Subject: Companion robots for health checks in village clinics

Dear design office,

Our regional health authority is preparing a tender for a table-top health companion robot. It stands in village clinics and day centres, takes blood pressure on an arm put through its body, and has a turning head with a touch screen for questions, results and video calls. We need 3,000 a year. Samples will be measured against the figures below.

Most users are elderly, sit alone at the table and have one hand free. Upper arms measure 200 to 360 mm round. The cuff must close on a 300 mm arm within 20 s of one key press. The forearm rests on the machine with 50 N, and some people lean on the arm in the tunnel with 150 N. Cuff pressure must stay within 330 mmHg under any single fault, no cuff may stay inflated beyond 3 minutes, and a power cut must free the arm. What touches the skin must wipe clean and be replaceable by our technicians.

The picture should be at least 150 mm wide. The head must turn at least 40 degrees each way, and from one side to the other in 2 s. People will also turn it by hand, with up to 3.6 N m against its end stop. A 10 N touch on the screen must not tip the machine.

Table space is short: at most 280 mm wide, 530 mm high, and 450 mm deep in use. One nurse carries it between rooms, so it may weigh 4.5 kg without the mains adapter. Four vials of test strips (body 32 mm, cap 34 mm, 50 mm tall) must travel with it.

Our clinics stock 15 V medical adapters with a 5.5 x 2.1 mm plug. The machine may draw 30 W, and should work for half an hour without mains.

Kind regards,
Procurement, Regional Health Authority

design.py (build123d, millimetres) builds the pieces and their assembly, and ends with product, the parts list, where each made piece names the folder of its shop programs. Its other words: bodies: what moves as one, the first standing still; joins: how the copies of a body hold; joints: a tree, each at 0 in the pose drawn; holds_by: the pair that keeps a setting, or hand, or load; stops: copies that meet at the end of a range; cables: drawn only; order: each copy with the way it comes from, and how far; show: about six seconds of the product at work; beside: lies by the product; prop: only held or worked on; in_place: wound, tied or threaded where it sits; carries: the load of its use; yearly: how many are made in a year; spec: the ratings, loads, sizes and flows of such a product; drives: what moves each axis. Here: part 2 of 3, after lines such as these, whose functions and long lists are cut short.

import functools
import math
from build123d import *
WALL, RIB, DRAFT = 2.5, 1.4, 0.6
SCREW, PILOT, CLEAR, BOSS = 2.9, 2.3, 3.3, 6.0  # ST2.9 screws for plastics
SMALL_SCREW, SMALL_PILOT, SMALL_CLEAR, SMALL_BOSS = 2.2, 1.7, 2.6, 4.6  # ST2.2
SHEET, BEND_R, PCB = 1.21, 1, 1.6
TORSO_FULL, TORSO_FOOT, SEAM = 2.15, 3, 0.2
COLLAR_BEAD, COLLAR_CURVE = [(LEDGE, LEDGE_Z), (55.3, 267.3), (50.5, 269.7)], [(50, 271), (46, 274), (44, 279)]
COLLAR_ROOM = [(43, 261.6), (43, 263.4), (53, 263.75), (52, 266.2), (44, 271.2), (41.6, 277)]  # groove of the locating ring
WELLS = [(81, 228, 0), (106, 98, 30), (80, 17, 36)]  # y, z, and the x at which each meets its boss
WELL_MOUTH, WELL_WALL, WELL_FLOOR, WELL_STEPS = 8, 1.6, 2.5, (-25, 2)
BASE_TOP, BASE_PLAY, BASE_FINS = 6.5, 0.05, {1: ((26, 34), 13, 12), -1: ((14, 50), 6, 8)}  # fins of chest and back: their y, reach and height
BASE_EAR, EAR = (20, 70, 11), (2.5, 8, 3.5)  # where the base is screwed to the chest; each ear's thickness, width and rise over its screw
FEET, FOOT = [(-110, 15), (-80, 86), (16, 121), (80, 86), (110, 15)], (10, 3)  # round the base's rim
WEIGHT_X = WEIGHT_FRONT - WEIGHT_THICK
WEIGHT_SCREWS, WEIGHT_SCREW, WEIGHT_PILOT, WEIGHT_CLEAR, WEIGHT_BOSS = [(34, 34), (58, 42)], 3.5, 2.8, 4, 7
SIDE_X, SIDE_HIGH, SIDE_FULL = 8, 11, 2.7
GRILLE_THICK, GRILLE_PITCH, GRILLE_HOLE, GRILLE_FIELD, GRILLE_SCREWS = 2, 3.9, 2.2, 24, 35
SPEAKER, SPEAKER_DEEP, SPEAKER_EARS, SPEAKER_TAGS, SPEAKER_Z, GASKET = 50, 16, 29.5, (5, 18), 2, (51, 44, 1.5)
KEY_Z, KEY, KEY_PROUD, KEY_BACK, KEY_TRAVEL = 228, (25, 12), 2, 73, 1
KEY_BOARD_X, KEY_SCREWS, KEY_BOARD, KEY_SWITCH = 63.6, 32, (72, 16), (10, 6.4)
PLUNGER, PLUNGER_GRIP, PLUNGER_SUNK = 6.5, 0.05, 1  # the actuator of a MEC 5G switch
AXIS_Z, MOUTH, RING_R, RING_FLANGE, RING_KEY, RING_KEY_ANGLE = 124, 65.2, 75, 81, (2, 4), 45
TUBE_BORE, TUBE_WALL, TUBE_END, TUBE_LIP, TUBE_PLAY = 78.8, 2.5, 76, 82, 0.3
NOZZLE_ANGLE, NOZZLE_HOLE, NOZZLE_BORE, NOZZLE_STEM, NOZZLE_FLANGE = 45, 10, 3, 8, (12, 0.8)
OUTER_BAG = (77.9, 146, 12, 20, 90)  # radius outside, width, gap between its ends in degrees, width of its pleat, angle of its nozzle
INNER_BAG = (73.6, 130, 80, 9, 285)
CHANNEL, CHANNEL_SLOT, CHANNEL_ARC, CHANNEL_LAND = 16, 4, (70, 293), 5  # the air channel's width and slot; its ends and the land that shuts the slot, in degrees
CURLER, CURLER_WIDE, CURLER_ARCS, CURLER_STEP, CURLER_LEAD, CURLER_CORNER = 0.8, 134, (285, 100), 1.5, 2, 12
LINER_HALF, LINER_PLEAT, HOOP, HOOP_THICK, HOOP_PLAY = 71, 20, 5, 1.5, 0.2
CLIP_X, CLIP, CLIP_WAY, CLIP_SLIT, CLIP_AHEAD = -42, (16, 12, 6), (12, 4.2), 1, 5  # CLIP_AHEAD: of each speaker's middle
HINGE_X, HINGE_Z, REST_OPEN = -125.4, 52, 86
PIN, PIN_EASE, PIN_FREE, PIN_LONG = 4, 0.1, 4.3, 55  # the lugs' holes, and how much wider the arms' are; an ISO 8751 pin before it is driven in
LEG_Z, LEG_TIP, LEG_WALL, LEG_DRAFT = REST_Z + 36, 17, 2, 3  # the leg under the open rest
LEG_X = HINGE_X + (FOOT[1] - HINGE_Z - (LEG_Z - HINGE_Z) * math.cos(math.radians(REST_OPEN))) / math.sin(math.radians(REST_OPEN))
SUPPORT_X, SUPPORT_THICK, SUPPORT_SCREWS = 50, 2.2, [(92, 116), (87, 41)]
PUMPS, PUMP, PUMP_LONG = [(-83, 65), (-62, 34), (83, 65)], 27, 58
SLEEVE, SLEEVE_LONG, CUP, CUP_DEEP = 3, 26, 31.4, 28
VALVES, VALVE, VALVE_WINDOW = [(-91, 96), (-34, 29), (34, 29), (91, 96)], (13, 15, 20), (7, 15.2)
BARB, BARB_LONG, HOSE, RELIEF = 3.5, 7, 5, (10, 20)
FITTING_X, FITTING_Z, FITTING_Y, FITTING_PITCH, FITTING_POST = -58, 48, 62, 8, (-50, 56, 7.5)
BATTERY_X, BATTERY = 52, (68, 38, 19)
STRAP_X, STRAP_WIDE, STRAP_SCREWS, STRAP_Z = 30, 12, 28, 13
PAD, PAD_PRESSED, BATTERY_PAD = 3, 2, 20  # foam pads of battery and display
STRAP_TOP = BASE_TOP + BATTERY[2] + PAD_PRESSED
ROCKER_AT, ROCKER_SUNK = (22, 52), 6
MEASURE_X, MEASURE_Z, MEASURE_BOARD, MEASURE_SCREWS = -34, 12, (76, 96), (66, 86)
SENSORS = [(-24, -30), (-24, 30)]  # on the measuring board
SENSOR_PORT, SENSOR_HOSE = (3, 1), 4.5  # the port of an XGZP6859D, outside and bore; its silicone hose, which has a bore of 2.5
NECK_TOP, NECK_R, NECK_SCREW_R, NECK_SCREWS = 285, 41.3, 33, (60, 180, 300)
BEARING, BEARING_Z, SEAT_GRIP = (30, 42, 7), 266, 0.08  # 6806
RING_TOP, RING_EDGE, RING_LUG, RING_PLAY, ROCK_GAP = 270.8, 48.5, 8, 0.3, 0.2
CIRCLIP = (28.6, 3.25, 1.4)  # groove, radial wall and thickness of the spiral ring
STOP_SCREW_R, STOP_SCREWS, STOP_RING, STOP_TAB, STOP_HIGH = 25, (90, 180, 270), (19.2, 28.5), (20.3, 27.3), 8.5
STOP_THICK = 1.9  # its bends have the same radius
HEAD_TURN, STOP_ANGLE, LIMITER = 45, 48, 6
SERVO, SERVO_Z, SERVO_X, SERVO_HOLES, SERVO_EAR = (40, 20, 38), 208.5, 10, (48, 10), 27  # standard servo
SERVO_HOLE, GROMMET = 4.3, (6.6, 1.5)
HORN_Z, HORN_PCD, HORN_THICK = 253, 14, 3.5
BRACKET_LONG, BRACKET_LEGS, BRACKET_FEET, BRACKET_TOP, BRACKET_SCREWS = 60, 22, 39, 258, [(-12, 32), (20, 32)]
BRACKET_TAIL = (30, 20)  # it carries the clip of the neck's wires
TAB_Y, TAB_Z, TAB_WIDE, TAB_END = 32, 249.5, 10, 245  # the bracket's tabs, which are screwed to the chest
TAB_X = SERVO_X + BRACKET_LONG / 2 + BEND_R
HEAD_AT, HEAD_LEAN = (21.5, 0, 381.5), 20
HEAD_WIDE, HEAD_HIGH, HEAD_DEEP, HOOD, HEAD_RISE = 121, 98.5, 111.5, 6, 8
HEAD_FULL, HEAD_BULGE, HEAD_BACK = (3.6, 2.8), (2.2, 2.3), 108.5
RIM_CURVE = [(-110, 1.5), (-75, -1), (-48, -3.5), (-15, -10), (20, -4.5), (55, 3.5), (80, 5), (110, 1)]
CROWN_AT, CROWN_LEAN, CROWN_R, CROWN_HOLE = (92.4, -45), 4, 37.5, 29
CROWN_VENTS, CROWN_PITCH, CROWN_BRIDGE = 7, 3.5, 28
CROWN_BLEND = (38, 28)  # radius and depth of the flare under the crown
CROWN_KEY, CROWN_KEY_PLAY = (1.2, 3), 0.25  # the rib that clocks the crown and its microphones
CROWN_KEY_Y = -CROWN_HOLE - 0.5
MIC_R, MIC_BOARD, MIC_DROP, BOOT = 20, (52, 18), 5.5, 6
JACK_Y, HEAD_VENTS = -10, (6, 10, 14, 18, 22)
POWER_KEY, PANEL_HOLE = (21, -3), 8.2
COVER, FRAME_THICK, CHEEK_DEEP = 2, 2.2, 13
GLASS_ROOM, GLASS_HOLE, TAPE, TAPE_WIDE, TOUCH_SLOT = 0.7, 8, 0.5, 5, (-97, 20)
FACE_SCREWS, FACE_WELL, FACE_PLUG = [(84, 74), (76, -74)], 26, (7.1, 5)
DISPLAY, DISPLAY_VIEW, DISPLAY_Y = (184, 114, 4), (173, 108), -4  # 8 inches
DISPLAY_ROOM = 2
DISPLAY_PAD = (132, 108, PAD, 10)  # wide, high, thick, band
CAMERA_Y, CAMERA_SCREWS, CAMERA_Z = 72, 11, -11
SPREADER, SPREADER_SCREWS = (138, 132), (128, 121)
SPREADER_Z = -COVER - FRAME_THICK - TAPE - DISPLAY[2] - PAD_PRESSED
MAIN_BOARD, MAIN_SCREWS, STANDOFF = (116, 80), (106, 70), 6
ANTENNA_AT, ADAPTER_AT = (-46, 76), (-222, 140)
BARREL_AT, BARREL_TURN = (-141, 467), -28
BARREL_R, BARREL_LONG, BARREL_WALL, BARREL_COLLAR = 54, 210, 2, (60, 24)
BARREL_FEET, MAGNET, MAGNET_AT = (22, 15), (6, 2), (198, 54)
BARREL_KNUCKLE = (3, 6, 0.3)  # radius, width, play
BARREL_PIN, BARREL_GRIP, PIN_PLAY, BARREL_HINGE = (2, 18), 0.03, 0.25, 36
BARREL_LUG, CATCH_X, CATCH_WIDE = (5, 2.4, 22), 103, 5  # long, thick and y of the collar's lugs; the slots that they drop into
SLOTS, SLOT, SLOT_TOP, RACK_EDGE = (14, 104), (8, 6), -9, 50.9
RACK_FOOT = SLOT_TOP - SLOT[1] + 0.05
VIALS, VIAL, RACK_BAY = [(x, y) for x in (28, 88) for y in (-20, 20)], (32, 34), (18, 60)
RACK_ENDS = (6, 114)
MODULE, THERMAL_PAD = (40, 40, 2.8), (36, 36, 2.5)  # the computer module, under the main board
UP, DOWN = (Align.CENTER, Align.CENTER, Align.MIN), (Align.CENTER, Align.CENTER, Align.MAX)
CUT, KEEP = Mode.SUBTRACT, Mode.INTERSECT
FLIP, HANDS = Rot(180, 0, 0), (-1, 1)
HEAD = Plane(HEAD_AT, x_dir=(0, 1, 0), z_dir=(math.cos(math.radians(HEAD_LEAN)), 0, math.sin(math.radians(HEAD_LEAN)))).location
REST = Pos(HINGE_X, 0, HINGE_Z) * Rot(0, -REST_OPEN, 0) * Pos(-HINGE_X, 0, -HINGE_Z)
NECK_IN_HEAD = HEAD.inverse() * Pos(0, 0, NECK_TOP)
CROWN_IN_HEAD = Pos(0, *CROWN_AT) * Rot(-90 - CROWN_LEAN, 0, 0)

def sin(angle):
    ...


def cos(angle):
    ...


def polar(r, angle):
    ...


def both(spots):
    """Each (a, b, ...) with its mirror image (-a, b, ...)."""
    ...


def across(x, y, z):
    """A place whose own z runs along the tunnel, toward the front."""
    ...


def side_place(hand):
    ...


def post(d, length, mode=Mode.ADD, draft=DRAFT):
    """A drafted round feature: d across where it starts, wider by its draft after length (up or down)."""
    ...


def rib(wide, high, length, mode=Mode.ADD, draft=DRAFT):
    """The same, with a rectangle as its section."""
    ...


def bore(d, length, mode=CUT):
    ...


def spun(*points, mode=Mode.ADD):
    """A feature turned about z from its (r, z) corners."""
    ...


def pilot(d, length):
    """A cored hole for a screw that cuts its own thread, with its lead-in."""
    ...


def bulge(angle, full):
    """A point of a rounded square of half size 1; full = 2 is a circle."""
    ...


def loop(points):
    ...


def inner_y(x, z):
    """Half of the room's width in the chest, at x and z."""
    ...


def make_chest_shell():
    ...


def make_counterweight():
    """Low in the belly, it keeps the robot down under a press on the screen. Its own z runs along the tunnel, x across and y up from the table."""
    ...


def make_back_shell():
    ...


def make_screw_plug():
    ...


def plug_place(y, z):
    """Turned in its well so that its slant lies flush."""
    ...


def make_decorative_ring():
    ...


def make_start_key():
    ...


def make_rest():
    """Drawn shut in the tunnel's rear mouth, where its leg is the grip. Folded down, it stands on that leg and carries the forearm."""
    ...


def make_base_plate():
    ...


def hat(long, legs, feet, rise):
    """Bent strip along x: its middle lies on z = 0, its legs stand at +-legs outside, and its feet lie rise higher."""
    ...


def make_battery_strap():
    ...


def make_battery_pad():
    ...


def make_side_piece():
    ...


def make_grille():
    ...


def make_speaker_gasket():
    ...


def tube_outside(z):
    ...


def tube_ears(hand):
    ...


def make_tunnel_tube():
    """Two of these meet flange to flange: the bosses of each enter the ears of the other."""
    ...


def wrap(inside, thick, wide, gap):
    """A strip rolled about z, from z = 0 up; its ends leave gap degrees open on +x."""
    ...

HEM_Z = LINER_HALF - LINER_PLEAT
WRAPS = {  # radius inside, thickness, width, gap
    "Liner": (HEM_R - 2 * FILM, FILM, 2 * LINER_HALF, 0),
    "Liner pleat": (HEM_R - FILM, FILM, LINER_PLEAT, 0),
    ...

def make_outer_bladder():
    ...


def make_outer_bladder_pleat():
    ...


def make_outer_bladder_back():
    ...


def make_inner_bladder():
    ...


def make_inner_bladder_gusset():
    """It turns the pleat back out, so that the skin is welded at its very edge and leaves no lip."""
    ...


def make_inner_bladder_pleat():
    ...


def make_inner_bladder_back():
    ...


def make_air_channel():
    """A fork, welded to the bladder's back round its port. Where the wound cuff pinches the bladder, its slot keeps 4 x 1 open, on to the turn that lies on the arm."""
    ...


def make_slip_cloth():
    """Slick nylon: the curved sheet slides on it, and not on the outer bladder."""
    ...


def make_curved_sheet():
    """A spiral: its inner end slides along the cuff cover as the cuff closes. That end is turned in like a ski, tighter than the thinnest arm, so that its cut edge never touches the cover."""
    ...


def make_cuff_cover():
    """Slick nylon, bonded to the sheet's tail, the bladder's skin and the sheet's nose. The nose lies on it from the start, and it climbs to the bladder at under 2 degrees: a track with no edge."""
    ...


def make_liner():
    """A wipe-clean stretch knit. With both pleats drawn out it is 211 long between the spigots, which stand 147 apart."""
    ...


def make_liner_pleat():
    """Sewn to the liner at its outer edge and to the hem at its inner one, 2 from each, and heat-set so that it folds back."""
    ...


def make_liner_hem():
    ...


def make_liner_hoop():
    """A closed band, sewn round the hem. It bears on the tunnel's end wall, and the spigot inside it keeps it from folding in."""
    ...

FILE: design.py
def make_pump_sleeve():
    return wrap(*WRAPS["Pump sleeve"])


def valve_window():
    with Locations((0, 0, -VALVE[2] - 0.1)):
        rib(*VALVE_WINDOW, 2 * VALVE[2], CUT)


def make_inner_support():
    """A bulkhead under the tunnel with a bay for each pump and valve; its own z runs along the tunnel, x across and y up from the table."""
    edge = [(70, 15), (76, 23)] + [(math.floor(min(inner_y(SUPPORT_X + SUPPORT_THICK, z) - 1.5, 101)), z) for z in (27, 36, 50, 62, 108)] + [(97, AXIS_Z - 1)]
    with BuildPart() as support:
        with BuildSketch():
            Polygon(*edge, *((-y, z) for y, z in reversed(edge)), align=None)
            with Locations((0, AXIS_Z)):
                Circle(tube_outside(SUPPORT_X) + 1, mode=CUT)  # clear of the tunnel, whose ends bear on the shells
            with Locations((0, AXIS_Z - TUBE_BORE - TUBE_WALL)):
                Rectangle(RIB + 0.8, 6, mode=CUT)
            with Locations((0, BASE_TOP)):
                RectangleRounded(BATTERY[1] + 6, 2 * BATTERY[2] + 6, 2, mode=CUT)
        extrude(amount=SUPPORT_THICK)
        with Locations([(y, z, -CUP_DEEP) for y, z in PUMPS]):
            post(CUP + 3, CUP_DEEP)
            post(CUP + 0.3, CUP_DEEP, CUT, -DRAFT)
            post(CUP + 1.5, 1, CUT, -35)
        with Locations(PUMPS):
            bore(PUMP - 8, SUPPORT_THICK)
        wide, high, long = VALVE
        with Locations(VALVES):  # two walls and two snap arms round each valve
            with Locations([(x * (wide / 2 + 0.9), 0, -8) for x in (-1, 1)]):
                rib(RIB, high - 4, 8)
            for way in (-1, 1):
                with Locations((0, way * (VALVE_WINDOW[1] + RIB) / 2, -long - 2.5)):
                    rib(6, RIB, long + 2.5)
                catch = [(0.5, -long - 2.5), (0, -long - 2.5), (-0.6, -long - 0.7), (-0.6, -long - 0.1), (0.5, -long - 0.1)]
                add(Solid.extrude(Face(Wire.make_polygon([(-3, way * (VALVE_WINDOW[1] / 2 + y), z) for y, z in catch])), (6, 0, 0)))
            valve_window()
        with Locations(both(SUPPORT_SCREWS)):
            bore(CLEAR, SUPPORT_THICK)
    return support.part


# ---------------------------------------------------------------- Neck

def make_locating_ring():
    seat, top, under = BEARING[1] / 2, BEARING_Z + BEARING[2], RING_TOP - 2.2
    shelf = COLLAR_ROOM[1][1] + 0.2
    with BuildPart() as ring:
        spun((seat - 1.7, BEARING_Z - 2), (seat + 2.3, BEARING_Z - 2), (seat + 2.5, under), (RING_EDGE - 4.5, under), (RING_EDGE - 2.3, under - 1.4), (RING_EDGE - 2.2, shelf),
             (RING_EDGE, shelf), (RING_EDGE, RING_TOP - 2.5 - RING_PLAY), (RING_EDGE - 4.4, RING_TOP), (seat + 2.5, RING_TOP), (seat + 2.4, top), (seat + 0.5, top),
             (seat - SEAT_GRIP / 2, top - 0.5), (seat - SEAT_GRIP / 2, BEARING_Z), (seat - 1.7, BEARING_Z))
        with Locations([(way * (RING_EDGE - 1.6), 0, shelf - 2) for way in (-1, 1)]):  # lugs that clock it in the shells
            Box(1.8, RING_LUG, 2.5, align=UP)
        with Locations([(*polar(STOP_SCREW_R, a), top) for a in STOP_SCREWS]):
            post(SMALL_BOSS + 0.4, under - top + 0.1)
        with Locations([(*polar(STOP_SCREW_R, a), BEARING_Z - 1) for a in STOP_SCREWS]):
            post(SMALL_BOSS + 0.4, under - BEARING_Z + 1.1)
        with Locations([(*polar(STOP_SCREW_R, a), top) for a in STOP_SCREWS]):
            pilot(SMALL_PILOT, -6.8)
        with Locations([(x, way * y, BRACKET_TOP) for x, y in BRACKET_SCREWS for way in (-1, 1)]):
            post(BOSS, under - BRACKET_TOP)
            pilot(PILOT, under - BRACKET_TOP)
    return ring.part


def make_neck_shaft():
    r, shoulder, under = BEARING[0] / 2, BEARING_Z + BEARING[2], NECK_TOP - 2.7
    with BuildPart() as shaft:
        spun((0, HORN_Z), (r - 0.9, HORN_Z), (r - 0.4, HORN_Z + 0.6), (r - 0.05, BEARING_Z - 1.6), (CIRCLIP[0] / 2, BEARING_Z - 1.6), (CIRCLIP[0] / 2, BEARING_Z), (r, BEARING_Z),
             (r, shoulder), (r + 1.5, shoulder), (r + 1.7, under), (NECK_R, under), (NECK_R, NECK_TOP), (r + 0.8, NECK_TOP),
             (r, NECK_TOP + 2), (r - 2.2, NECK_TOP + 2), (r - 2.7, HORN_Z + WALL), (0, HORN_Z + WALL))
        with Locations([(*polar(NECK_SCREW_R, a), RING_TOP + ROCK_GAP) for a in NECK_SCREWS]):  # the bosses are also the pads that keep the head from rocking
            post(BOSS, under - RING_TOP)
        with Locations([(*polar(NECK_SCREW_R, a), NECK_TOP) for a in NECK_SCREWS]):
            pilot(PILOT, -12)
        with BuildSketch(Plane.XY.offset(under)):  # limiter
            Polygon(polar(r + 1, -LIMITER), polar(STOP_TAB[1], -LIMITER), polar(STOP_TAB[1], LIMITER), polar(r + 1, LIMITER), align=None)
        extrude(amount=-5.8)
        with Locations((0, 0, HORN_Z)):
            with PolarLocations(HORN_PCD / 2, 4, 45):
                bore(CLEAR, WALL)
            bore(6.2, WALL)
        with Locations(across(-r, 0, HORN_Z + WALL + 3.5)):  # the cables leave here
            Box(14, 7, 12, mode=CUT)
    return shaft.part


def make_stop_plate():
    """It holds the bearing down; the limiter meets its two tabs."""
    bend = 2 * STOP_THICK
    with BuildPart() as plate:
        with BuildSketch():
            Circle(STOP_RING[1])
            Circle(STOP_RING[0], mode=CUT)
            for hand in HANDS:
                with Locations(Rot(0, 0, hand * (STOP_ANGLE + LIMITER)) * Pos(20, hand * (bend - 20))):
                    Rectangle(40, 40, mode=CUT)
            with Locations([polar(STOP_SCREW_R, a) for a in STOP_SCREWS]):
                Circle(SMALL_CLEAR / 2, mode=CUT)
        extrude(amount=STOP_THICK)
        for hand in HANDS:
            with BuildSketch(Plane.YZ.offset(STOP_TAB[0]), mode=Mode.PRIVATE) as tab:
                with Locations((hand * bend, bend)):
                    Circle(bend)
                    Circle(STOP_THICK, mode=CUT)
                with Locations((hand * bend / 2, bend / 2)):
                    Rectangle(bend, bend, mode=KEEP)
                with Locations((hand * STOP_THICK / 2, (bend + STOP_HIGH) / 2)):
                    Rectangle(STOP_THICK, STOP_HIGH - bend)
            add(Rot(0, 0, hand * (STOP_ANGLE + LIMITER)) * extrude(tab.sketch, amount=STOP_TAB[1] - STOP_TAB[0], dir=(1, 0, 0), mode=Mode.PRIVATE))
    return plate.part


BRACKET_Z = SERVO_Z + SERVO_EAR - GROMMET[1] - SHEET


def bracket_sizes():
    return BRACKET_LONG, BRACKET_LEGS, BRACKET_FEET, BRACKET_TOP - SHEET - BRACKET_Z


def make_servo_bracket():
    with BuildPart() as bracket:
        hat(*bracket_sizes())
        with Locations((-(BRACKET_LONG + BRACKET_TAIL[0]) / 2, 0, 0)):
            Box(*BRACKET_TAIL, SHEET, align=UP)
        Box(SERVO[0] + 0.6, SERVO[1] + 0.6, 10, mode=CUT)
        with GridLocations(*SERVO_HOLES, 2, 2):
            Cylinder(PILOT / 2, 10, mode=CUT)
        with Locations([(x - SERVO_X, way * y) for x, y in BRACKET_SCREWS for way in (-1, 1)]):
            bore(CLEAR + 0.2, 40)
        bend = BRACKET_TOP - SHEET - BEND_R - BRACKET_Z
        with BuildSketch(Plane.XZ, mode=Mode.PRIVATE) as tab:  # bent down from the front of each foot
            with Locations((BRACKET_LONG / 2, bend)):
                Circle(BEND_R + SHEET)
                Circle(BEND_R, mode=CUT)
                Rectangle(BRACKET_LONG, BRACKET_LONG, align=Align.MIN, mode=KEEP)
            with Locations((TAB_X - SERVO_X, TAB_END - BRACKET_Z)):
                Rectangle(SHEET, bend + BRACKET_Z - TAB_END, align=Align.MIN)
        for hand in HANDS:
            extrude(Pos(0, hand * TAB_Y) * tab.sketch, amount=TAB_WIDE / 2, both=True)
        with Locations([across(TAB_X - SERVO_X, hand * TAB_Y, TAB_Z - BRACKET_Z) for hand in HANDS]):
            bore(CLEAR + 0.2, SHEET)
    return bracket.part


# ---------------------------------------------------------------- Head

def head_ring(turn, inset):
    """A section of the bowl; turn runs from 0 at the hood to 90 at the back."""
    size = cos(turn) ** (2 / HEAD_BULGE[1])
    z = HOOD - (HEAD_DEEP + HOOD - inset) * sin(turn) ** (2 / HEAD_BULGE[0])
    spots = [bulge(a, 2 + (HEAD_FULL[sin(a) < 0] - 2) * size) for a in range(-90, 270, 10)]
    return [((HEAD_WIDE - inset) * size * x, HEAD_RISE * (1 - size) + (HEAD_HIGH - inset) * size * y, z) for x, y in spots]


def face_outline(z, inset):
    """The bowl's outline at depth z."""
    turn = math.degrees(math.asin(((HOOD - z) / (HEAD_DEEP + HOOD - inset)) ** (HEAD_BULGE[0] / 2)))
    return Face(Wire([loop(head_ring(turn, inset))]))


@functools.cache
def bowl(inset=0.0):
    """The head, inset under its skin, with the flat at its back, the stub of the neck and the seat of the crown."""
    with BuildPart() as head:
        add(Solid.make_loft([Wire([loop(head_ring(turn, inset))]) for turn in range(0, 85, 7)]))
        split(bisect_by=Plane.XY.offset(inset - HEAD_BACK))
        with Locations(NECK_IN_HEAD * Pos(0, 0, -3)):
            post(2 * (COLLAR_CURVE[-1][0] - 1.5 - inset), 35, draft=3)
        split(bisect_by=Plane(NECK_IN_HEAD).offset(inset))
        with BuildSketch(Plane.XZ, mode=Mode.PRIVATE) as flare:  # the crown's seat blends into the back of the head
            r, deep = CROWN_BLEND
            Rectangle(CROWN_R + r / 2, deep, align=(Align.MIN, Align.MAX))
            with Locations((CROWN_R - 2 + r, 0)):
                Circle(r + inset, mode=CUT)
        add(CROWN_IN_HEAD * Pos(0, 0, 3) * revolve(flare.sketch, Axis.Z, mode=Mode.PRIVATE))
        with Locations(CROWN_IN_HEAD * Pos(0, 0, -inset)):
            post(2 * (CROWN_R + 0.3 + inset), 20, CUT, CROWN_LEAN + 1)
    return head.part


def crown_hole(mode):
    with Locations(CROWN_IN_HEAD * Pos(0, 0, -WALL)):
        post(2 * CROWN_HOLE, WALL + 1, mode, CROWN_LEAN + 1)
        with Locations((0, CROWN_KEY_Y)):  # the notch for the crown's key
            rib(*(size + 2 * CROWN_KEY_PLAY for size in CROWN_KEY), WALL + 1, mode, CROWN_LEAN + 1)


def neck_holes(mode):
    """The seat of the shaft's cone and the holes of its screws, drafted by the head's lean."""
    with Locations(NECK_IN_HEAD * Pos(0, 0, WALL)):
        post(BEARING[0], -WALL - 1, mode, HEAD_LEAN + 1)
        with Locations([polar(NECK_SCREW_R, a) for a in NECK_SCREWS]):
            post(CLEAR, -WALL - 1, mode, HEAD_LEAN + 1)


def before_rim():
    """All that lies in front of the head's rim, which is cut back at the cheeks."""
    with BuildSketch(Plane.YZ) as profile:
        with BuildLine():
            rim = Spline(RIM_CURVE)
            Polyline(rim @ 1, (300, (rim @ 1).Y), (300, 100), (-300, 100), (-300, (rim @ 0).Y), rim @ 0)
        make_face()
    return Solid.extrude(Pos(-300, 0, 0) * profile.sketch.face(), (600, 0, 0))


def make_head_shell():
    with BuildPart() as shell:
        add(bowl())
        with BuildPart(mode=CUT):  # the room inside, less the bosses of the face frame
            add(bowl(WALL))
            with Locations([Pos(x, y, -FACE_WELL) * Rot(0, 0, math.degrees(math.atan2(y * 1.5, x))) for x, y in both(FACE_SCREWS)]):
                post(BOSS, -50, CUT)
                with Locations((11, 0, -1.5)):
                    rib(19, RIB, -45, CUT)
        add(before_rim(), mode=CUT)
        with Locations([(x, y, -FACE_WELL) for x, y in both(FACE_SCREWS)]):
            pilot(PILOT, -15)
        crown_hole(CUT)
        neck_holes(CUT)
        with BuildSketch(Plane.XY.offset(-HEAD_BACK)):
            with Locations((0, JACK_Y), POWER_KEY):
                Circle(PANEL_HOLE / 2)
            with Locations([(0, y) for y in HEAD_VENTS]):
                SlotOverall(30, 1.8)
        extrude(amount=WALL, mode=CUT)
    return shell.part


def mic_spots():
    return [polar(MIC_R, a) for a in range(45, 360, 90)]


def crown_window(mode):
    with Locations((MIC_R + 2.8, 0, 0)):
        Box(2 * CROWN_R, CROWN_BRIDGE, WALL + 0.05, align=(Align.MIN, Align.CENTER, Align.MAX), mode=mode)


def make_crown_panel():
    r, skirt, foot = CROWN_R, CROWN_HOLE - 0.1, -WALL - 2.2
    with BuildPart() as crown:
        spun((0, 0), (skirt - 1.4, 0), (skirt - 1.2, foot), (skirt - 0.15, foot), (skirt, 0), (r, 0), (r, WALL), (r - 2.6, WALL), (r - 3.2, WALL - 0.5), (0, WALL - 0.5))
        fillet(crown.edges().filter_by(GeomType.CIRCLE).group_by(Axis.Z)[-1].sort_by(SortBy.RADIUS)[-1], 1.5)
        catch = [(skirt - 0.8, foot), (skirt - 0.1, foot), (skirt + 0.55, -WALL - 0.5), (skirt + 0.55, -WALL), (skirt - 0.8, -WALL)]
        with PolarLocations(0, 2):  # two catches, each on a springy bridge of the skirt
            add(Solid.extrude(Face(Wire.make_polygon([(x, -2, z) for x, z in catch])), (0, 4, 0)))
            crown_window(CUT)
        with Locations((0, CROWN_KEY_Y, foot)):  # the key enters its notch before the catches bear
            rib(*CROWN_KEY, -foot)
        with GridLocations(CROWN_PITCH, CROWN_PITCH, CROWN_VENTS, CROWN_VENTS):
            bore(1.6, WALL)
        with Locations(mic_spots()):  # a port and a socket for each microphone's boot
            bore(BOOT + 2, -1.5, Mode.ADD)
            bore(BOOT, -1.5)
            bore(1.2, WALL)
        with Locations([(x, 0, -MIC_DROP) for x in (-MIC_R, MIC_R)]):
            post(SMALL_BOSS, MIC_DROP)
            pilot(SMALL_PILOT, MIC_DROP + 0.3)
    return crown.part


def make_microphone_boot():
    with BuildPart() as boot:
        spun((1, 0), (BOOT / 2, 0), (BOOT / 2, MIC_DROP), (BOOT / 2 - 1, MIC_DROP + 1), (1.4, MIC_DROP + 1), (1, MIC_DROP))
    return boot.part


def display_window():
    return [size + DISPLAY_ROOM for size in DISPLAY_VIEW]


def make_face_frame():
    back = -COVER - FRAME_THICK
    with BuildPart() as frame:
        loft([face_outline(-COVER, WALL + 0.3), face_outline(-CHEEK_DEEP, WALL + 0.35)])
        with BuildPart(mode=CUT):  # hollow behind; the skirt stays only at the cheeks
            loft([face_outline(back, WALL + 2.6), face_outline(-CHEEK_DEEP - 1, WALL + 1.45)])
            with Locations((0, 0, back)):
                rib(DISPLAY[0] + 14, 3 * HEAD_HIGH, -CHEEK_DEEP, draft=3)
        wide, high, deep = DISPLAY[0] + DISPLAY_ROOM, DISPLAY[1] + DISPLAY_ROOM, DISPLAY[2] + TAPE
        with Locations((0, DISPLAY_Y, back - deep)):  # the display's pocket
            rib(wide + 2 * RIB, high + 2 * RIB, deep)
            rib(wide, high, deep, CUT, -DRAFT)
            Box(*display_window(), 20, align=UP, mode=CUT)
        with Locations((0, DISPLAY_Y, SPREADER_Z)):
            with GridLocations(*SPREADER_SCREWS, 2, 2):
                post(SMALL_BOSS, back - SPREADER_Z)
                pilot(SMALL_PILOT, back - SPREADER_Z)
        with Locations([(x, CAMERA_Y, CAMERA_Z) for x in (-CAMERA_SCREWS, CAMERA_SCREWS)]):
            post(SMALL_BOSS, back - CAMERA_Z)
            pilot(SMALL_PILOT, back - CAMERA_Z)
        with Locations((0, CAMERA_Y)):
            bore(8.4, back)
        with Locations(TOUCH_SLOT):  # the touch sensor's flat cable passes here
            Box(2, 14, -back, align=DOWN, mode=CUT)
        with Locations([(x, y, -FACE_WELL) for x, y in both(FACE_SCREWS)]):  # screw wells
            post(9.4, FACE_WELL + back)
            bore(CLEAR, 2)
            with Locations((0, 0, 2)):
                post(6.4, FACE_WELL, CUT)
    return frame.part


def glass_outline(inset=0.0):
    return Pos(0, 0, COVER) * face_outline(-COVER, WALL + GLASS_ROOM + inset)


def make_glass_tape():
    """Foam with adhesive on both sides: the bed of the cover glass."""
    with BuildPart() as tape:
        extrude(glass_outline(), amount=TAPE, dir=(0, 0, 1))
        extrude(glass_outline(TAPE_WIDE), amount=TAPE, dir=(0, 0, 1), mode=CUT)
    return tape.part


def make_face_plug():
    """It shuts a screw well, and lies flush in the glass."""
    r, long = FACE_PLUG[0] / 2, FACE_PLUG[1]
    with BuildPart() as plug:
        spun((0, -long), (r - 0.5, -long), (r, 1 - long), (r, 0), (GLASS_HOLE / 2 - 0.2, 0), (GLASS_HOLE / 2 - 0.2, TAPE + COVER), (0, TAPE + COVER))
    return plug.part


def make_display_tape():
    """Foam with adhesive on both sides: the display's bed."""
    with BuildPart() as tape:
        with BuildSketch():
            RectangleRounded(*DISPLAY[:2], TAPE)
            RectangleRounded(*display_window(), TAPE, mode=CUT)
        extrude(amount=TAPE)
    return tape.part


def make_display_pad():
    wide, high, thick, band = DISPLAY_PAD
    with BuildPart() as pad:
        with BuildSketch():
            RectangleRounded(wide, high, thick)
            RectangleRounded(wide - 2 * band, high - 2 * band, thick, mode=CUT)
        extrude(amount=thick)
    return pad.part


def make_heat_spreader():
    """It clamps the display and carries the main board."""
    with BuildPart() as plate:
        with BuildSketch():
            RectangleRounded(*SPREADER, 4)
            with GridLocations(*SPREADER_SCREWS, 2, 2):
                Circle(SMALL_CLEAR / 2, mode=CUT)
            with GridLocations(*MAIN_SCREWS, 2, 2):
                Circle(2.1, mode=CUT)
        extrude(amount=SHEET)
    return plate.part


# ---------------------------------------------------------------- Storage barrel: its own x runs from the hinge along it, and its rim lies on z = 0

def trough(inset=0.0):
    """Half of the barrel with its collar, inset under its skin."""
    collar, wide = BARREL_COLLAR
    with BuildPart(mode=Mode.PRIVATE) as half:
        for r, start in ((BARREL_R, BARREL_KNUCKLE[0] + 0.4), (collar, BARREL_LONG - wide)):
            with BuildPart():
                with Locations(((start + BARREL_LONG) / 2, 0, 0)):
                    rib(BARREL_LONG - start - 2 * inset, 3 * r, -collar, draft=-1)
                with Locations(across(0, 0, 0)):
                    bore(2 * (r - inset), BARREL_LONG, KEEP)
    return half.part


def barrel_slots(mode):
    with Locations([Pos(x, hand * (BARREL_R - 5), SLOT_TOP - SLOT[1] / 2) * Rot(-90 * hand, 0, 0) for x in SLOTS for hand in HANDS]):
        rib(*SLOT, 20, mode)


def barrel_pin_holes(mode):
    """The pin is pressed into the fork, and runs in the tongue of the other half."""
    for hand, d in ((1, BARREL_PIN[0] - BARREL_GRIP), (-1, BARREL_PIN[0] + PIN_PLAY)):
        with Locations(Rot(-90 * hand, 0, 0) * Pos(0, 0, BARREL_HINGE - 12)):
            bore(d, 45, mode)


def make_barrel_half():
    """Two of these are hinged end to end: the tongue of each lies in the fork of the other."""
    r, wide, play = BARREL_KNUCKLE
    magnets = [(MAGNET_AT[0], hand * MAGNET_AT[1], 0) for hand in HANDS]
    with BuildPart() as half:
        add(trough())
        with BuildPart(mode=CUT):
            add(trough(BARREL_WALL))
            with Locations(magnets):  # a hollow post under each magnet
                spun((MAGNET[0] / 2 - 0.5, 1), (MAGNET[0] / 2 + 1.2, 1), (MAGNET[0] / 2 + 1.6, -40), (MAGNET[0] / 2 - 0.9, -40), mode=CUT)
        with Locations(magnets):
            bore(MAGNET[0] + 0.1, -MAGNET[1] - 0.1)
        with Locations([(BARREL_FEET[0], hand * BARREL_FEET[1], -BARREL_COLLAR[0]) for hand in HANDS]):
            rib(1.6, 5, 9.2, draft=2)
        with Locations([(MAGNET_AT[0], hand * BARREL_LUG[2], -BARREL_COLLAR[0]) for hand in HANDS]):  # lugs, which catch in the front mouth
            rib(*BARREL_LUG[:2], 5.2, draft=2)
        with Locations([(0, y, 0) for y in (-BARREL_HINGE, BARREL_HINGE - wide - play, BARREL_HINGE + wide + play)]):
            Cylinder(r, wide, rotation=(90, 0, 0))
            Box(r + 1, wide, r, align=(Align.MIN, Align.CENTER, Align.MAX))
        barrel_pin_holes(CUT)
        barrel_slots(CUT)
    return half.part


def rack_leg_room(mode):
    with Locations((0, RACK_EDGE, RACK_FOOT)):
        rib(SLOT[0] - 2, 10, -RACK_FOOT, mode)


def rack_legs():
    return [Pos(x, 0) * Rot(0, 0, turn) for x in SLOTS for turn in (0, 180)]


def make_vial_rack():
    """Its four legs stand in the slots of the barrel, and catch there."""
    start, end = RACK_ENDS
    with BuildPart() as rack:
        with BuildSketch():
            with Locations(((start + end) / 2, 0)):
                RectangleRounded(end - start, 2 * RACK_EDGE, 2)
            with Locations(VIALS):
                Circle(VIAL[0] / 2 + 0.3, mode=CUT)
            with Locations(((VIALS[0][0] + VIALS[-1][0]) / 2, 0)):
                RectangleRounded(*RACK_BAY, 3, mode=CUT)
        extrude(amount=-BARREL_WALL)
        with BuildPart(mode=Mode.PRIVATE) as leg:
            with BuildSketch(Plane.YZ):
                Polygon((RACK_EDGE - 1.4, RACK_FOOT), (RACK_EDGE - 0.1, RACK_FOOT), (RACK_EDGE + 0.9, SLOT_TOP - 0.7), (RACK_EDGE + 0.9, SLOT_TOP - 0.1),
                        (RACK_EDGE + 0.1, SLOT_TOP - 0.1), (RACK_EDGE, -1), (RACK_EDGE - 1.6, -1), align=None)
            extrude(amount=SLOT[0], both=True)
            rack_leg_room(KEEP)
        with Locations(rack_legs()):
            add(leg.part)
    return rack.part


# ---------------------------------------------------------------- Bare boards

def board(size, holes, d):
    with BuildPart() as bare:
        with BuildSketch():
            RectangleRounded(*size, 2)
            with Locations(holes):
                Circle(d / 2, mode=CUT)
        extrude(amount=PCB)
    return bare.part


def corners(wide, high):
    return [(x * wide / 2, y * high / 2) for x in (-1, 1) for y in (-1, 1)]


def make_measuring_board():
    return board(MEASURE_BOARD, corners(*MEASURE_SCREWS), 3.2)


def make_main_board():
    return board(MAIN_BOARD, corners(*MAIN_SCREWS), 3.2)


def make_key_board():
    return board(KEY_BOARD, [(-KEY_SCREWS, 0), (KEY_SCREWS, 0)], 2.7)


def make_microphone_board():
    with BuildPart() as bare:
        with BuildSketch():
            Circle(MIC_BOARD[0] / 2)
            Circle(MIC_BOARD[1] / 2, mode=CUT)
            with Locations((-MIC_R, 0), (MIC_R, 0)):
                Circle(2.7 / 2, mode=CUT)
            with Locations(mic_spots()):  # sound holes
                Circle(0.25, mode=CUT)
        extrude(amount=PCB)
    return bare.part


# ---------------------------------------------------------------- Bought parts

def pan_screw(d, length, head, high, point):
    with BuildPart() as screw:
        spun((0, -length), *point, (d / 2, 0), (head / 2, 0), (head / 2, 0.55 * high), (head / 3.1, high), (0, high))
        with Locations((0, 0, high)):
            with PolarLocations(0, 2, angular_range=180):
                Box(head / 2, head / 8, high / 2, align=DOWN, mode=CUT)
    return screw.part


def tapping_screw(d, length):
    return pan_screw(d, length, 1.9 * d, 0.83 * d, [(0.1 * d, -length), (d / 2, 0.8 * d - length)])


def machine_screw(d, length):
    return pan_screw(d, length, 5.6, 2.4, [(d / 2 - 0.35, -length), (d / 2, 0.36 - length)])


def turned(*points):
    with BuildPart() as part:
        spun(*points)
    return part.part


def slab(wide, high, thick):
    with BuildPart() as part:
        Box(wide, high, thick, align=UP)
    return part.part


def barb(length=BARB_LONG):
    spun((1, 0), (BARB / 2 - 0.2, 0), (BARB / 2 - 0.2, length - 3), (BARB / 2 + 0.1, length - 3), (BARB / 2 - 0.3, length), (1, length))


def knurled_pin(d, long, knurl):
    """Its knurled end bites into the lug that it enters first."""
    r = d / 2
    with BuildPart() as pin:
        spun((0, 0), (r, 0), (r, long - 0.3), (r - 0.3, long), (0, long))
        with BuildSketch():
            Polygon(*(polar(r + (0.1 if k % 2 else -0.1), 15 * k) for k in range(24)), align=None)
        extrude(amount=knurl)
    return pin.part


def make_hinge_pin():
    """Coiled from strip, it springs against its holes."""
    r, inside = PIN_FREE / 2, PIN_FREE / 2 - 0.5
    with BuildPart() as pin:
        spun((inside, 0), (r - 0.25, 0), (r, 1), (r, PIN_LONG - 1), (r - 0.25, PIN_LONG), (inside, PIN_LONG))
        with Locations((r, 0, 0)):
            Box(r, 1.2, PIN_LONG, align=UP, mode=CUT)
    return pin.part


def make_pump():
    with BuildPart() as pump:
        spun((0, -1.5), (4, -1.5), (4, 0), (PUMP / 2, 0), (PUMP / 2, 31), (PUMP / 2 - 0.8, 31), (PUMP / 2 - 0.8, 33), (PUMP / 2, 33), (PUMP / 2, PUMP_LONG - 3), (PUMP / 2 - 3, PUMP_LONG), (0, PUMP_LONG))
        with Locations((0, 0, PUMP_LONG)):
            barb()
        with GridLocations(14, 0, 2, 1):
            Box(0.5, 2, 4, align=DOWN)
    return pump.part

def make_valve():
    with BuildPart() as valve:
        Box(*VALVE, align=UP)
        with Locations((0, 0, VALVE[2] / 2)):
            Box(VALVE[0], VALVE[1] - 2.4, VALVE[2] - 2.4, mode=CUT)
            Cylinder(VALVE[0] / 2 - 0.6, VALVE[2] - 2)
        with Locations((0, 0, VALVE[2])):
            barb()
    return valve.part


def fitting(hand, ways):
    """A comb of barbs toward the pumps and valves, one upward to the bladder, one backward for the relief valve, and one at its end to the sensor."""
    end = (ways - 1) * FITTING_PITCH + 3.5
    with BuildPart() as comb:
        with Locations(Rot(-90 * hand, 0, 0) * Pos(0, 0, -7)):
            bore(7, end + 7, Mode.ADD)
            with Locations(Rot(180, 0, 0)):
                barb()
        with Locations([across(3, hand * k * FITTING_PITCH, 0) for k in range(ways)] + [Pos(0, hand * 2 * FITTING_PITCH, 3), across(-3, 0, 0) * FLIP]):
            barb(BARB_LONG + 1)
        with Locations((FITTING_POST[0] - FITTING_X, hand * (FITTING_POST[1] - FITTING_Y), -4)):
            with Locations((-3, 0, 0)):
                Box(12, 5.4, 2, align=UP)
            bore(SMALL_CLEAR, 2)
    return comb.part


def make_relief_valve():
    """Its soft socket is pushed onto a barb; a spring holds its seat shut, and it vents at its far end."""
    r, long = RELIEF[0] / 2, RELIEF[1]
    return turned((BARB / 2 - 0.2, 0), (r - 1.5, 0), (r - 1.5, 6), (r, 8), (r, long), (1, long), (1, long - 2), (0, long - 2), (0, 8), (BARB / 2 - 0.2, 8))


def make_hose_connector():
    """Its flange takes the curve of the bladder."""
    (wide, thick), curve = NOZZLE_FLANGE, (OUTER_BAG[0] + INNER_BAG[0]) / 2
    with BuildPart() as connector:
        with Locations((0, 0, -curve)):
            Cylinder(curve + thick, 2 * wide, rotation=(90, 0, 0))
        Cylinder(wide / 2, 4 * thick, mode=KEEP)
        with Locations((0, 0, -1)):
            bore(HOSE, NOZZLE_STEM + 1, Mode.ADD)
            bore(2, NOZZLE_STEM + 1)
        with Locations((0, 0, -curve)):
            Cylinder(curve, 2 * wide, rotation=(90, 0, 0), mode=CUT)
        with Locations((0, 0, NOZZLE_STEM)):
            barb()
    return connector.part


def make_cable_clip():
    """Its adhesive pad lies on z = 0, and the cables run along its y; they are pressed in through its slit."""
    wide, long, high = CLIP
    with BuildPart() as clip:
        Box(wide, long, high, align=UP)
        with Locations((0, 0, high / 2)):
            Box(CLIP_WAY[0], long, CLIP_WAY[1], mode=CUT)
            Box(CLIP_SLIT, long, high, align=UP, mode=CUT)
    return clip.part


def make_pressure_sensor():
    r, inside = (size / 2 for size in SENSOR_PORT)
    with BuildPart() as sensor:
        Box(7, 7, 3.5, align=UP)
        with Locations((0, 0, 3.5)):
            spun((inside, 0), (r, 0), (r, BARB_LONG - 1), (r - 0.3, BARB_LONG), (inside, BARB_LONG))
    return sensor.part


def make_battery():
    with BuildPart() as pack:
        Box(*BATTERY, align=UP)
        fillet(pack.edges().filter_by(Axis.X), 8)
    return pack.part


def make_power_switch():
    with BuildPart() as switch:
        Box(21, 15, 2, align=UP)
        Box(19, 12.7, 11, align=DOWN)
        with Locations((0, 0, -1.9)):  # its own catches
            rib(20.2, 5, -5, draft=-6)
        with Locations((-3.5, 0, -11), (3.5, 0, -11)):
            Box(0.8, 4.8, 6.1, align=DOWN)
        with BuildSketch(Plane.XZ):
            Polygon((-8.3, 2), (8.3, 2), (8.3, 5.1), (0, 3.1), (-8.3, 3.1), align=None)
        extrude(amount=5, both=True)
    return switch.part


def make_speaker():
    r = SPEAKER / 2
    with BuildPart() as speaker:
        spun((0, -3), (6, -5), (r - 4, -0.5), (r - 4, 0), (r, 0), (r, -2), (r - 3, -2), (14, -8), (14, -SPEAKER_DEEP), (0, -SPEAKER_DEEP))
        with Locations([(way * (SPEAKER_EARS - 1.5), 0, 0) for way in (-1, 1)]):
            Box(8.4, 7, 1.5, align=DOWN)
        with GridLocations(2 * SPEAKER_EARS, 0, 2, 1):
            bore(SMALL_CLEAR, -1.5)
        with Locations([(way * SPEAKER_TAGS[0] / 2, SPEAKER_TAGS[1], -4) for way in (-1, 1)]):  # terminals
            Box(2.5, 3, 5, align=DOWN)
    return speaker.part


def make_key_switch():
    with BuildPart() as switch:
        Box(KEY_SWITCH[0], KEY_SWITCH[0], 4.2, align=UP)
        with Locations((0, 0, 1.5)):
            bore(PLUNGER + 0.1, 3)
    return switch.part


def make_servo():
    with BuildPart() as case:
        with Locations((SERVO_X, 0, 0)):
            Box(*SERVO, align=UP)
            with Locations((0, 0, SERVO_EAR)):
                Box(SERVO_HOLES[0] + 6, SERVO[1] - 1, WALL, align=UP)
                with GridLocations(*SERVO_HOLES, 2, 2):
                    bore(SERVO_HOLE, WALL)
        with Locations((0, 0, SERVO[2] + 1)):
            bore(13, -1, Mode.ADD)
            bore(6.1, -5)
    return case.part


def make_servo_horn():
    with BuildPart() as horn:  # its top lies on z = 0
        spun((0, -10.4), (3, -10.4), (3, -5.2), (4.5, -5.2), (4.5, -HORN_THICK), (10, -HORN_THICK), (10, 0), (3, 0), (3, 1.8), (0, 1.8))
        with PolarLocations(HORN_PCD / 2, 4, 45):
            bore(3, -HORN_THICK)
    return horn.part


def make_servo_grommet():
    """It lies in an ear of the servo, whose underside is z = 0; the screw is drawn down on its eyelet."""
    r, thick, waist = GROMMET[0] / 2, GROMMET[1], SERVO_HOLE / 2
    return turned((1.55, -thick), (r, -thick), (r, 0), (waist, 0), (waist, WALL), (r, WALL), (r, WALL + thick), (1.55, WALL + thick))


def make_circlip():
    """Two turns of flat wire with no lugs, for a groove to DIN 471. Spread over the shaft, it is 36.5 across."""
    groove, wall, thick = CIRCLIP
    with BuildPart() as clip:
        with BuildSketch():
            Circle(groove / 2 + wall)
            Circle(groove / 2, mode=CUT)
        extrude(amount=thick)
        with Locations((groove / 2 + wall / 2, 0, 0)):  # the gap between its ends
            Box(2 * wall, 4, thick / 2, align=UP, mode=CUT)
    return clip.part


def make_display():
    with BuildPart() as display:
        Box(*DISPLAY, align=DOWN)
    return display.part


def make_cover_glass():
    with BuildPart() as glass:
        extrude(glass_outline(), amount=COVER, dir=(0, 0, 1))
        with Locations((0, DISPLAY_Y, 0)):  # the touch sensor
            Box(*DISPLAY_VIEW, TAPE, align=DOWN)
        with Locations(both(FACE_SCREWS)):
            bore(GLASS_HOLE, COVER)
    return glass.part


def make_camera():
    with BuildPart() as camera:
        Box(2 * CAMERA_SCREWS + 6, 14, 1.2, align=DOWN)
        Box(8.5, 8.5, 4, align=UP)
        bore(7.6, -CAMERA_Z - COVER - 0.5, Mode.ADD)
        with GridLocations(2 * CAMERA_SCREWS, 0, 2, 1):
            bore(SMALL_CLEAR, -1.2)
    return camera.part


def make_power_key():
    with BuildPart() as key:
        spun((0, -14), (3.25, -14), (3.25, -9), (4, -9), (4, 0), (5.5, 0), (5.5, 1), (4.5, 1.8), (3, 1.8), (3, 3), (0, 3))
        with Locations([(x, 0, -14) for x in (-1.5, 1.5)]):  # terminals
            Box(0.4, 2, 4, align=DOWN)
    return key.part


def make_panel_nut():
    with BuildPart() as nut:
        with BuildSketch():
            RegularPolygon(6.5, 6, major_radius=False)
            Circle(4, mode=CUT)
        extrude(amount=4)
    return nut.part


def make_adapter():
    with BuildPart() as adapter:
        Box(96, 46, 30, align=UP)
        fillet(adapter.edges(), 5)
    return adapter.part


# ---------------------------------------------------------------- Places

TUNNEL = across(0, 0, AXIS_Z)
TUBES = [TUNNEL, TUNNEL * Rot(0, 180, 0)]
WRAPPING, MEASURING = (TUNNEL * Rot(0, 0, -hand * NOZZLE_ANGLE) for hand in HANDS)
OUTER, INNER = (place * Rot(0, 0, 90 - bag[4]) * Pos(0, 0, -bag[1] / 2) for place, bag in ((WRAPPING, OUTER_BAG), (MEASURING, INNER_BAG)))
CURLER_PLACE = INNER * Rot(0, 0, INNER_BAG[2] / 2 - CURLER_LEAD) * Pos(0, 0, (INNER_BAG[1] - CURLER_WIDE) / 2)
LINER_ENDS = [place * Rot(0, 0, 90) for place in TUBES]  # the seams lie on top
NOZZLES = [place * Rot(-90, 0, 0) * Pos(0, 0, bag[0]) for place, bag in ((WRAPPING, OUTER_BAG), (MEASURING, INNER_BAG))]
SOLE = Pos((REST * Pos(LEG_X, 0, LEG_Z)).position)
CLIPS = [Pos(CLIP_X, 0, BRACKET_Z) * Rot(0, 0, 90) * FLIP, *(Pos(CLIP_AHEAD, 0, 0) * side_place(hand) * Pos(0, 0, SPEAKER_Z - SPEAKER_DEEP) * FLIP for hand in HANDS)]
BAYS = {"pump": [across(SUPPORT_X, y, z) * FLIP for y, z in PUMPS], "valve": [across(SUPPORT_X, y, z) * FLIP for y, z in VALVES]}
MEASURE = Pos(MEASURE_X, 0, MEASURE_Z)
KEY_PLACE = across(KEY_BOARD_X - PCB, 0, KEY_Z)
SPREADER_PLACE = HEAD * Pos(0, DISPLAY_Y, SPREADER_Z) * Rot(0, 180, 0)
MAIN = SPREADER_PLACE * Pos(0, 0, STANDOFF)
CROWN = HEAD * CROWN_IN_HEAD
MICS = CROWN * Pos(0, 0, -MIC_DROP) * FLIP
JACK, WAKE = (HEAD * Pos(*spot, -HEAD_BACK) * FLIP for spot in ((0, JACK_Y), POWER_KEY))
FACE_BACK = -COVER - FRAME_THICK
SCREEN = HEAD * Pos(0, DISPLAY_Y, FACE_BACK - TAPE)
BARREL = Pos(*BARREL_AT, BARREL_COLLAR[0]) * Rot(0, 0, BARREL_TURN)
HALVES = [BARREL, BARREL * Rot(0, 0, 180)]

if __name__ == "__main__":
    long_screw, screw, short_screw, small_screw = tapping_screw(SCREW, 13), tapping_screw(SCREW, 9.5), tapping_screw(SCREW, 8), tapping_screw(SMALL_SCREW, 6.5)
    horn_screw, board_screw = machine_screw(3, 6), machine_screw(3, 5)
    plug, side_piece, grille, gasket, speaker = make_screw_plug(), make_side_piece(), make_grille(), make_speaker_gasket(), make_speaker()
    tube, hoop, pump, sleeve, valve, sensor, boot = make_tunnel_tube(), make_liner_hoop(), make_pump(), make_pump_sleeve(), make_valve(), make_pressure_sensor(), make_microphone_boot()
    connector, relief, face_plug, grommet = make_hose_connector(), make_relief_valve(), make_face_plug(), make_servo_grommet()
    liner_pleat, hem, clip, panel_nut = make_liner_pleat(), make_liner_hem(), make_cable_clip(), make_panel_nut()
    foot, weight_screw = turned((0, -FOOT[1]), (FOOT[0] / 2 - 0.8, -FOOT[1]), (FOOT[0] / 2, 0), (0, 0)), tapping_screw(WEIGHT_SCREW, 25)
    standoff = turned((1.5, 0), (2.1, 0), (2.1, STANDOFF), (1.5, STANDOFF))
    inner_ring, outer_ring = (turned((a, 0), (b, 0), (b, BEARING[2]), (a, BEARING[2])) for a, b in ((BEARING[0] / 2, 16.9), (17, BEARING[1] / 2)))
    plunger = turned((0, 1.5 + KEY_TRAVEL), (PLUNGER / 2, 1.5 + KEY_TRAVEL), (PLUNGER / 2, KEY_SWITCH[1]), (0, KEY_SWITCH[1]))
    jack = turned((0, -13), (3.25, -13), (3.25, -8), (4, -8), (4, 0), (5, 0), (5, 2), (2.75, 2), (2.75, -7.5), (0, -7.5))
    power_plug = turned((0, -7), (2.75, -7), (2.75, 2), (4.6, 2), (4.6, 16), (2.6, 22), (2.2, 28), (0, 28))
    half, magnet = make_barrel_half(), turned((0, 0), (2.8, 0), (3, 0.2), (3, MAGNET[1] - 0.2), (2.8, MAGNET[1]), (0, MAGNET[1]))
    barrel_pin = knurled_pin(*BARREL_PIN, BARREL_KNUCKLE[1] - 1)
    vial = turned((0, -30), (VIAL[0] / 2, -30), (VIAL[0] / 2, 0), (VIAL[1] / 2, 0), (VIAL[1] / 2, 15), (VIAL[1] / 2 + 1, 15), (VIAL[1] / 2 + 1, 20), (13, 20), (13, 18), (0, 18))
    assembly = Compound(children=[
        Location() * make_chest_shell(),  # Chest shell-1
        Location() * make_back_shell(),  # Back shell-1
        *[across(max(x, SEAM) - WELL_FLOOR, y, z) * FLIP * long_screw for y, z, x in both(WELLS)],  # Shell screw
        *[plug_place(y, z) * plug for y, z, x in both(WELLS)],  # Screw plug
        Location() * make_decorative_ring(),  # Decorative ring-1
        across(WEIGHT_X, 0, 0) * make_counterweight(),  # Counterweight-1
        *[across(WEIGHT_X, y, z) * FLIP * weight_screw for y, z in both(WEIGHT_SCREWS)],  # Weight screw
        Location() * make_start_key(),  # Start key-1
        KEY_PLACE * make_key_board(),  # Key board-1
        KEY_PLACE * Pos(0, 0, PCB) * make_key_switch(),  # Key switch-1
        KEY_PLACE * Pos(0, 0, PCB) * plunger,  # Key plunger-1
        *[KEY_PLACE * Pos(hand * KEY_SCREWS, 0) * FLIP * small_screw for hand in HANDS],  # Key screw
        REST * make_rest(),  # Rest-1
        Pos(HINGE_X, PIN_LONG / 2, HINGE_Z) * Rot(90, 0, 0) * make_hinge_pin(),  # Hinge pin-1
        SOLE * foot,  # Rest foot-1
        *[side_place(hand) * side_piece for hand in HANDS],  # Side piece
        *[side_place(hand) * Pos(0, 0, SIDE_HIGH - GRILLE_THICK) * grille for hand in HANDS],  # Grille
        *[side_place(hand) * Pos(0, y, -2.5) * FLIP * small_screw for hand in HANDS for y in (-GRILLE_SCREWS, GRILLE_SCREWS)],  # Grille screw
        *[side_place(hand) * Pos(0, 0, SPEAKER_Z) * gasket for hand in HANDS],  # Speaker gasket
        *[side_place(hand) * Pos(0, 0, SPEAKER_Z) * speaker for hand in HANDS],  # Speaker
        *[side_place(hand) * Pos(x, 0, SPEAKER_Z - 1.5) * FLIP * small_screw for hand in HANDS for x in (-SPEAKER_EARS, SPEAKER_EARS)],  # Speaker screw
        *[place * tube for place in TUBES],  # Tunnel tube
        *[place * Pos(x, y, WALL) * screw for place in TUBES for x, y in tube_ears(-1)],  # Tunnel screw
        OUTER * make_outer_bladder(),  # Outer bladder-1
        OUTER * make_outer_bladder_pleat(),  # Outer bladder pleat-1
        OUTER * make_outer_bladder_back(),  # Outer bladder back-1
        OUTER * make_slip_cloth(),  # Slip cloth-1
        CURLER_PLACE * make_curved_sheet(),  # Curved sheet-1
        CURLER_PLACE * make_cuff_cover(),  # Cuff cover-1
        INNER * make_inner_bladder(),  # Inner bladder-1
        INNER * make_inner_bladder_gusset(),  # Inner bladder gusset-1
        INNER * make_inner_bladder_pleat(),  # Inner bladder pleat-1
        INNER * make_inner_bladder_back(),  # Inner bladder back-1
        INNER * Rot(0, 0, sum(CHANNEL_ARC) / 2 - 180) * Pos(0, 0, (INNER_BAG[1] + CHANNEL) / 2) * FLIP * make_air_channel(),  # Air channel-1
        *[place * connector for place in NOZZLES],  # Hose connector
        *[place * clip for place in CLIPS],  # Cable clip
        LINER_ENDS[0] * Pos(0, 0, -LINER_HALF) * make_liner(),  # Liner-1
        *[place * Pos(0, 0, HEM_Z) * liner_pleat for place in LINER_ENDS],  # Liner pleat
        *[place * Pos(0, 0, HEM_Z) * hem for place in LINER_ENDS],  # Liner hem
        *[place * Pos(0, 0, TUBE_END) * hoop for place in LINER_ENDS],  # Liner hoop
        across(SUPPORT_X, 0, 0) * make_inner_support(),  # Inner support-1
        *[across(SUPPORT_X, y, z) * FLIP * screw for y, z in both(SUPPORT_SCREWS)],  # Support screw
        *[place * pump for place in BAYS["pump"]],  # Pump
        *[place * Pos(0, 0, 1) * sleeve for place in BAYS["pump"]],  # Pump sleeve
        *[place * valve for place in BAYS["valve"][1:3]],  # Dump valve
        *[place * valve for place in BAYS["valve"][::3]],  # Slow valve
        Location() * make_base_plate(),  # Base plate-1
        *[across(BASE_EAR[0], hand * BASE_EAR[1], BASE_EAR[2]) * FLIP * screw for hand in HANDS],  # Base screw
        *[Pos(x, hand * y, TORSO_FOOT) * foot for x, y in FEET for hand in HANDS],  # Foot
        Pos(FITTING_X, -FITTING_Y, FITTING_Z) * fitting(-1, 4),  # Wrapping fitting-1
        Pos(FITTING_X, FITTING_Y, FITTING_Z) * fitting(1, 3),  # Measuring fitting-1
        *[across(FITTING_X - 4, hand * FITTING_Y, FITTING_Z) * FLIP * relief for hand in HANDS],  # Relief valve
        *[Pos(FITTING_POST[0], hand * FITTING_POST[1], FITTING_Z - 2) * small_screw for hand in HANDS],  # Fitting screw
        MEASURE * make_measuring_board(),  # Measuring board-1
        MEASURE * Pos(*SENSORS[0], PCB) * sensor,  # Wrapping sensor-1
        MEASURE * Pos(*SENSORS[1], PCB) * sensor,  # Measuring sensor-1
        *[MEASURE * Pos(x, y, PCB) * short_screw for x, y in corners(*MEASURE_SCREWS)],  # Measuring board screw
        Pos(BATTERY_X, 0, BASE_TOP) * make_battery(),  # Battery-1
        Pos(STRAP_X, 0, STRAP_TOP) * make_battery_strap(),  # Battery strap-1
        Pos(STRAP_X, 0, STRAP_TOP - PAD) * make_battery_pad(),  # Battery pad-1
        *[Pos(STRAP_X, hand * STRAP_SCREWS, STRAP_Z + SHEET) * short_screw for hand in HANDS],  # Strap screw
        Pos(*ROCKER_AT, TORSO_FOOT + ROCKER_SUNK) * FLIP * make_power_switch(),  # Power switch-1
        Location() * make_locating_ring(),  # Locating ring-1
        Pos(0, 0, BEARING_Z) * outer_ring,  # Bearing outer ring-1
        Pos(0, 0, BEARING_Z) * inner_ring,  # Bearing inner ring-1
        Pos(0, 0, BEARING_Z + BEARING[2]) * make_stop_plate(),  # Stop plate-1
        *[Pos(*polar(STOP_SCREW_R, a), BEARING_Z + BEARING[2] + STOP_THICK) * small_screw for a in STOP_SCREWS],  # Stop screw
        Location() * make_neck_shaft(),  # Neck shaft-1
        Pos(0, 0, BEARING_Z - CIRCLIP[2] - 0.1) * make_circlip(),  # Circlip-1
        Pos(SERVO_X, 0, BRACKET_Z) * make_servo_bracket(),  # Servo bracket-1
        *[Pos(x, hand * y, BRACKET_TOP - SHEET) * FLIP * screw for x, y in BRACKET_SCREWS for hand in HANDS],  # Bracket screw
        *[across(TAB_X, hand * TAB_Y, TAB_Z) * FLIP * screw for hand in HANDS],  # Tab screw
        Pos(0, 0, SERVO_Z) * make_servo(),  # Servo-1
        *[Pos(SERVO_X + x, y, SERVO_Z + SERVO_EAR) * grommet for x, y in corners(*SERVO_HOLES)],  # Servo grommet
        Pos(0, 0, HORN_Z) * make_servo_horn(),  # Servo horn-1
        *[Pos(SERVO_X + x, y, SERVO_Z + SERVO_EAR + WALL + GROMMET[1]) * screw for x, y in corners(*SERVO_HOLES)],  # Servo screw
        *[Pos(*polar(HORN_PCD / 2, a), HORN_Z + WALL) * horn_screw for a in range(45, 360, 90)],  # Horn screw
        HEAD * make_head_shell(),  # Head shell-1
        *[Pos(*polar(NECK_SCREW_R, a), NECK_TOP + WALL) * screw for a in NECK_SCREWS],  # Neck screw
        JACK * jack,  # Power jack-1
        JACK * FLIP * Pos(0, 0, WALL) * panel_nut,  # Jack nut-1
        WAKE * make_power_key(),  # Power key-1
        WAKE * FLIP * Pos(0, 0, WALL) * panel_nut,  # Power key nut-1
        JACK * power_plug,  # Power plug-1
        Pos(*ADAPTER_AT) * make_adapter(),  # Adapter-1
        HEAD * make_face_frame(),  # Face frame-1
        *[HEAD * Pos(x, y, 2 - FACE_WELL) * screw for x, y in both(FACE_SCREWS)],  # Face screw
        HEAD * Pos(0, 0, -COVER) * make_glass_tape(),  # Glass tape-1
        HEAD * Pos(0, 0, TAPE - COVER) * make_cover_glass(),  # Cover glass-1
        *[HEAD * Pos(x, y, -COVER) * face_plug for x, y in both(FACE_SCREWS)],  # Face plug
        SCREEN * make_display_tape(),  # Display tape-1
        SCREEN * make_display(),  # Display-1
        HEAD * Pos(0, DISPLAY_Y, SPREADER_Z) * make_display_pad(),  # Display pad-1
        SPREADER_PLACE * make_heat_spreader(),  # Heat spreader-1
        *[SPREADER_PLACE * Pos(x, y, SHEET) * small_screw for x, y in corners(*SPREADER_SCREWS)],  # Spreader screw
        *[SPREADER_PLACE * Pos(x, y) * standoff for x, y in corners(*MAIN_SCREWS)],  # Standoff
        SPREADER_PLACE * Pos(0, 0, SHEET) * slab(*THERMAL_PAD),  # Thermal pad-1
        MAIN * make_main_board(),  # Main board-1
        MAIN * FLIP * slab(*MODULE),  # Computer module-1
        *[MAIN * Pos(x, y, PCB) * board_screw for x, y in corners(*MAIN_SCREWS)],  # Main board screw
        HEAD * Pos(0, CAMERA_Y, CAMERA_Z) * make_camera(),  # Camera-1
        *[HEAD * Pos(hand * CAMERA_SCREWS, CAMERA_Y, CAMERA_Z - 1.2) * FLIP * small_screw for hand in HANDS],  # Camera screw
        HEAD * Pos(*ANTENNA_AT, FACE_BACK) * FLIP * slab(40, 10, 0.4),  # Antenna-1
        CROWN * make_crown_panel(),  # Crown panel-1
        *[CROWN * Pos(x, y) * FLIP * boot for x, y in mic_spots()],  # Microphone boot
        MICS * make_microphone_board(),  # Microphone board-1
        *[MICS * Pos(hand * MIC_R, 0, PCB) * small_screw for hand in HANDS],  # Microphone screw
        *[place * half for place in HALVES],  # Barrel half
        *[place * Pos(0, BARREL_HINGE + BARREL_PIN[1] / 2) * Rot(90, 0, 0) * barrel_pin for place in HALVES],  # Barrel pin
        *[place * Pos(MAGNET_AT[0], hand * MAGNET_AT[1], -MAGNET[1] - 0.1) * magnet for place in HALVES for hand in HANDS],  # Magnet
        BARREL * make_vial_rack(),  # Vial rack-1
        *[BARREL * Pos(x, y) * vial for x, y in VIALS],  # Vial
    ])


WHITE, BLUE, BLACK, GREY = "#f1f2f6 plastic", "#1589d6 plastic", "#121316 plastic", "#7d838e fabric"
X, Y, Z = [1, 0, 0], [0, 1, 0], [0, 0, 1]


def made(name, material, finish, **more):
    return {name: {"folder": name.lower().replace(" ", "_"), "material": material, "finish": finish, **more}}


def bought(name, what, finish, material, grams, **more):
    return {name: {"bought": what, "finish": finish, "material": material, "grams": grams, **more}}
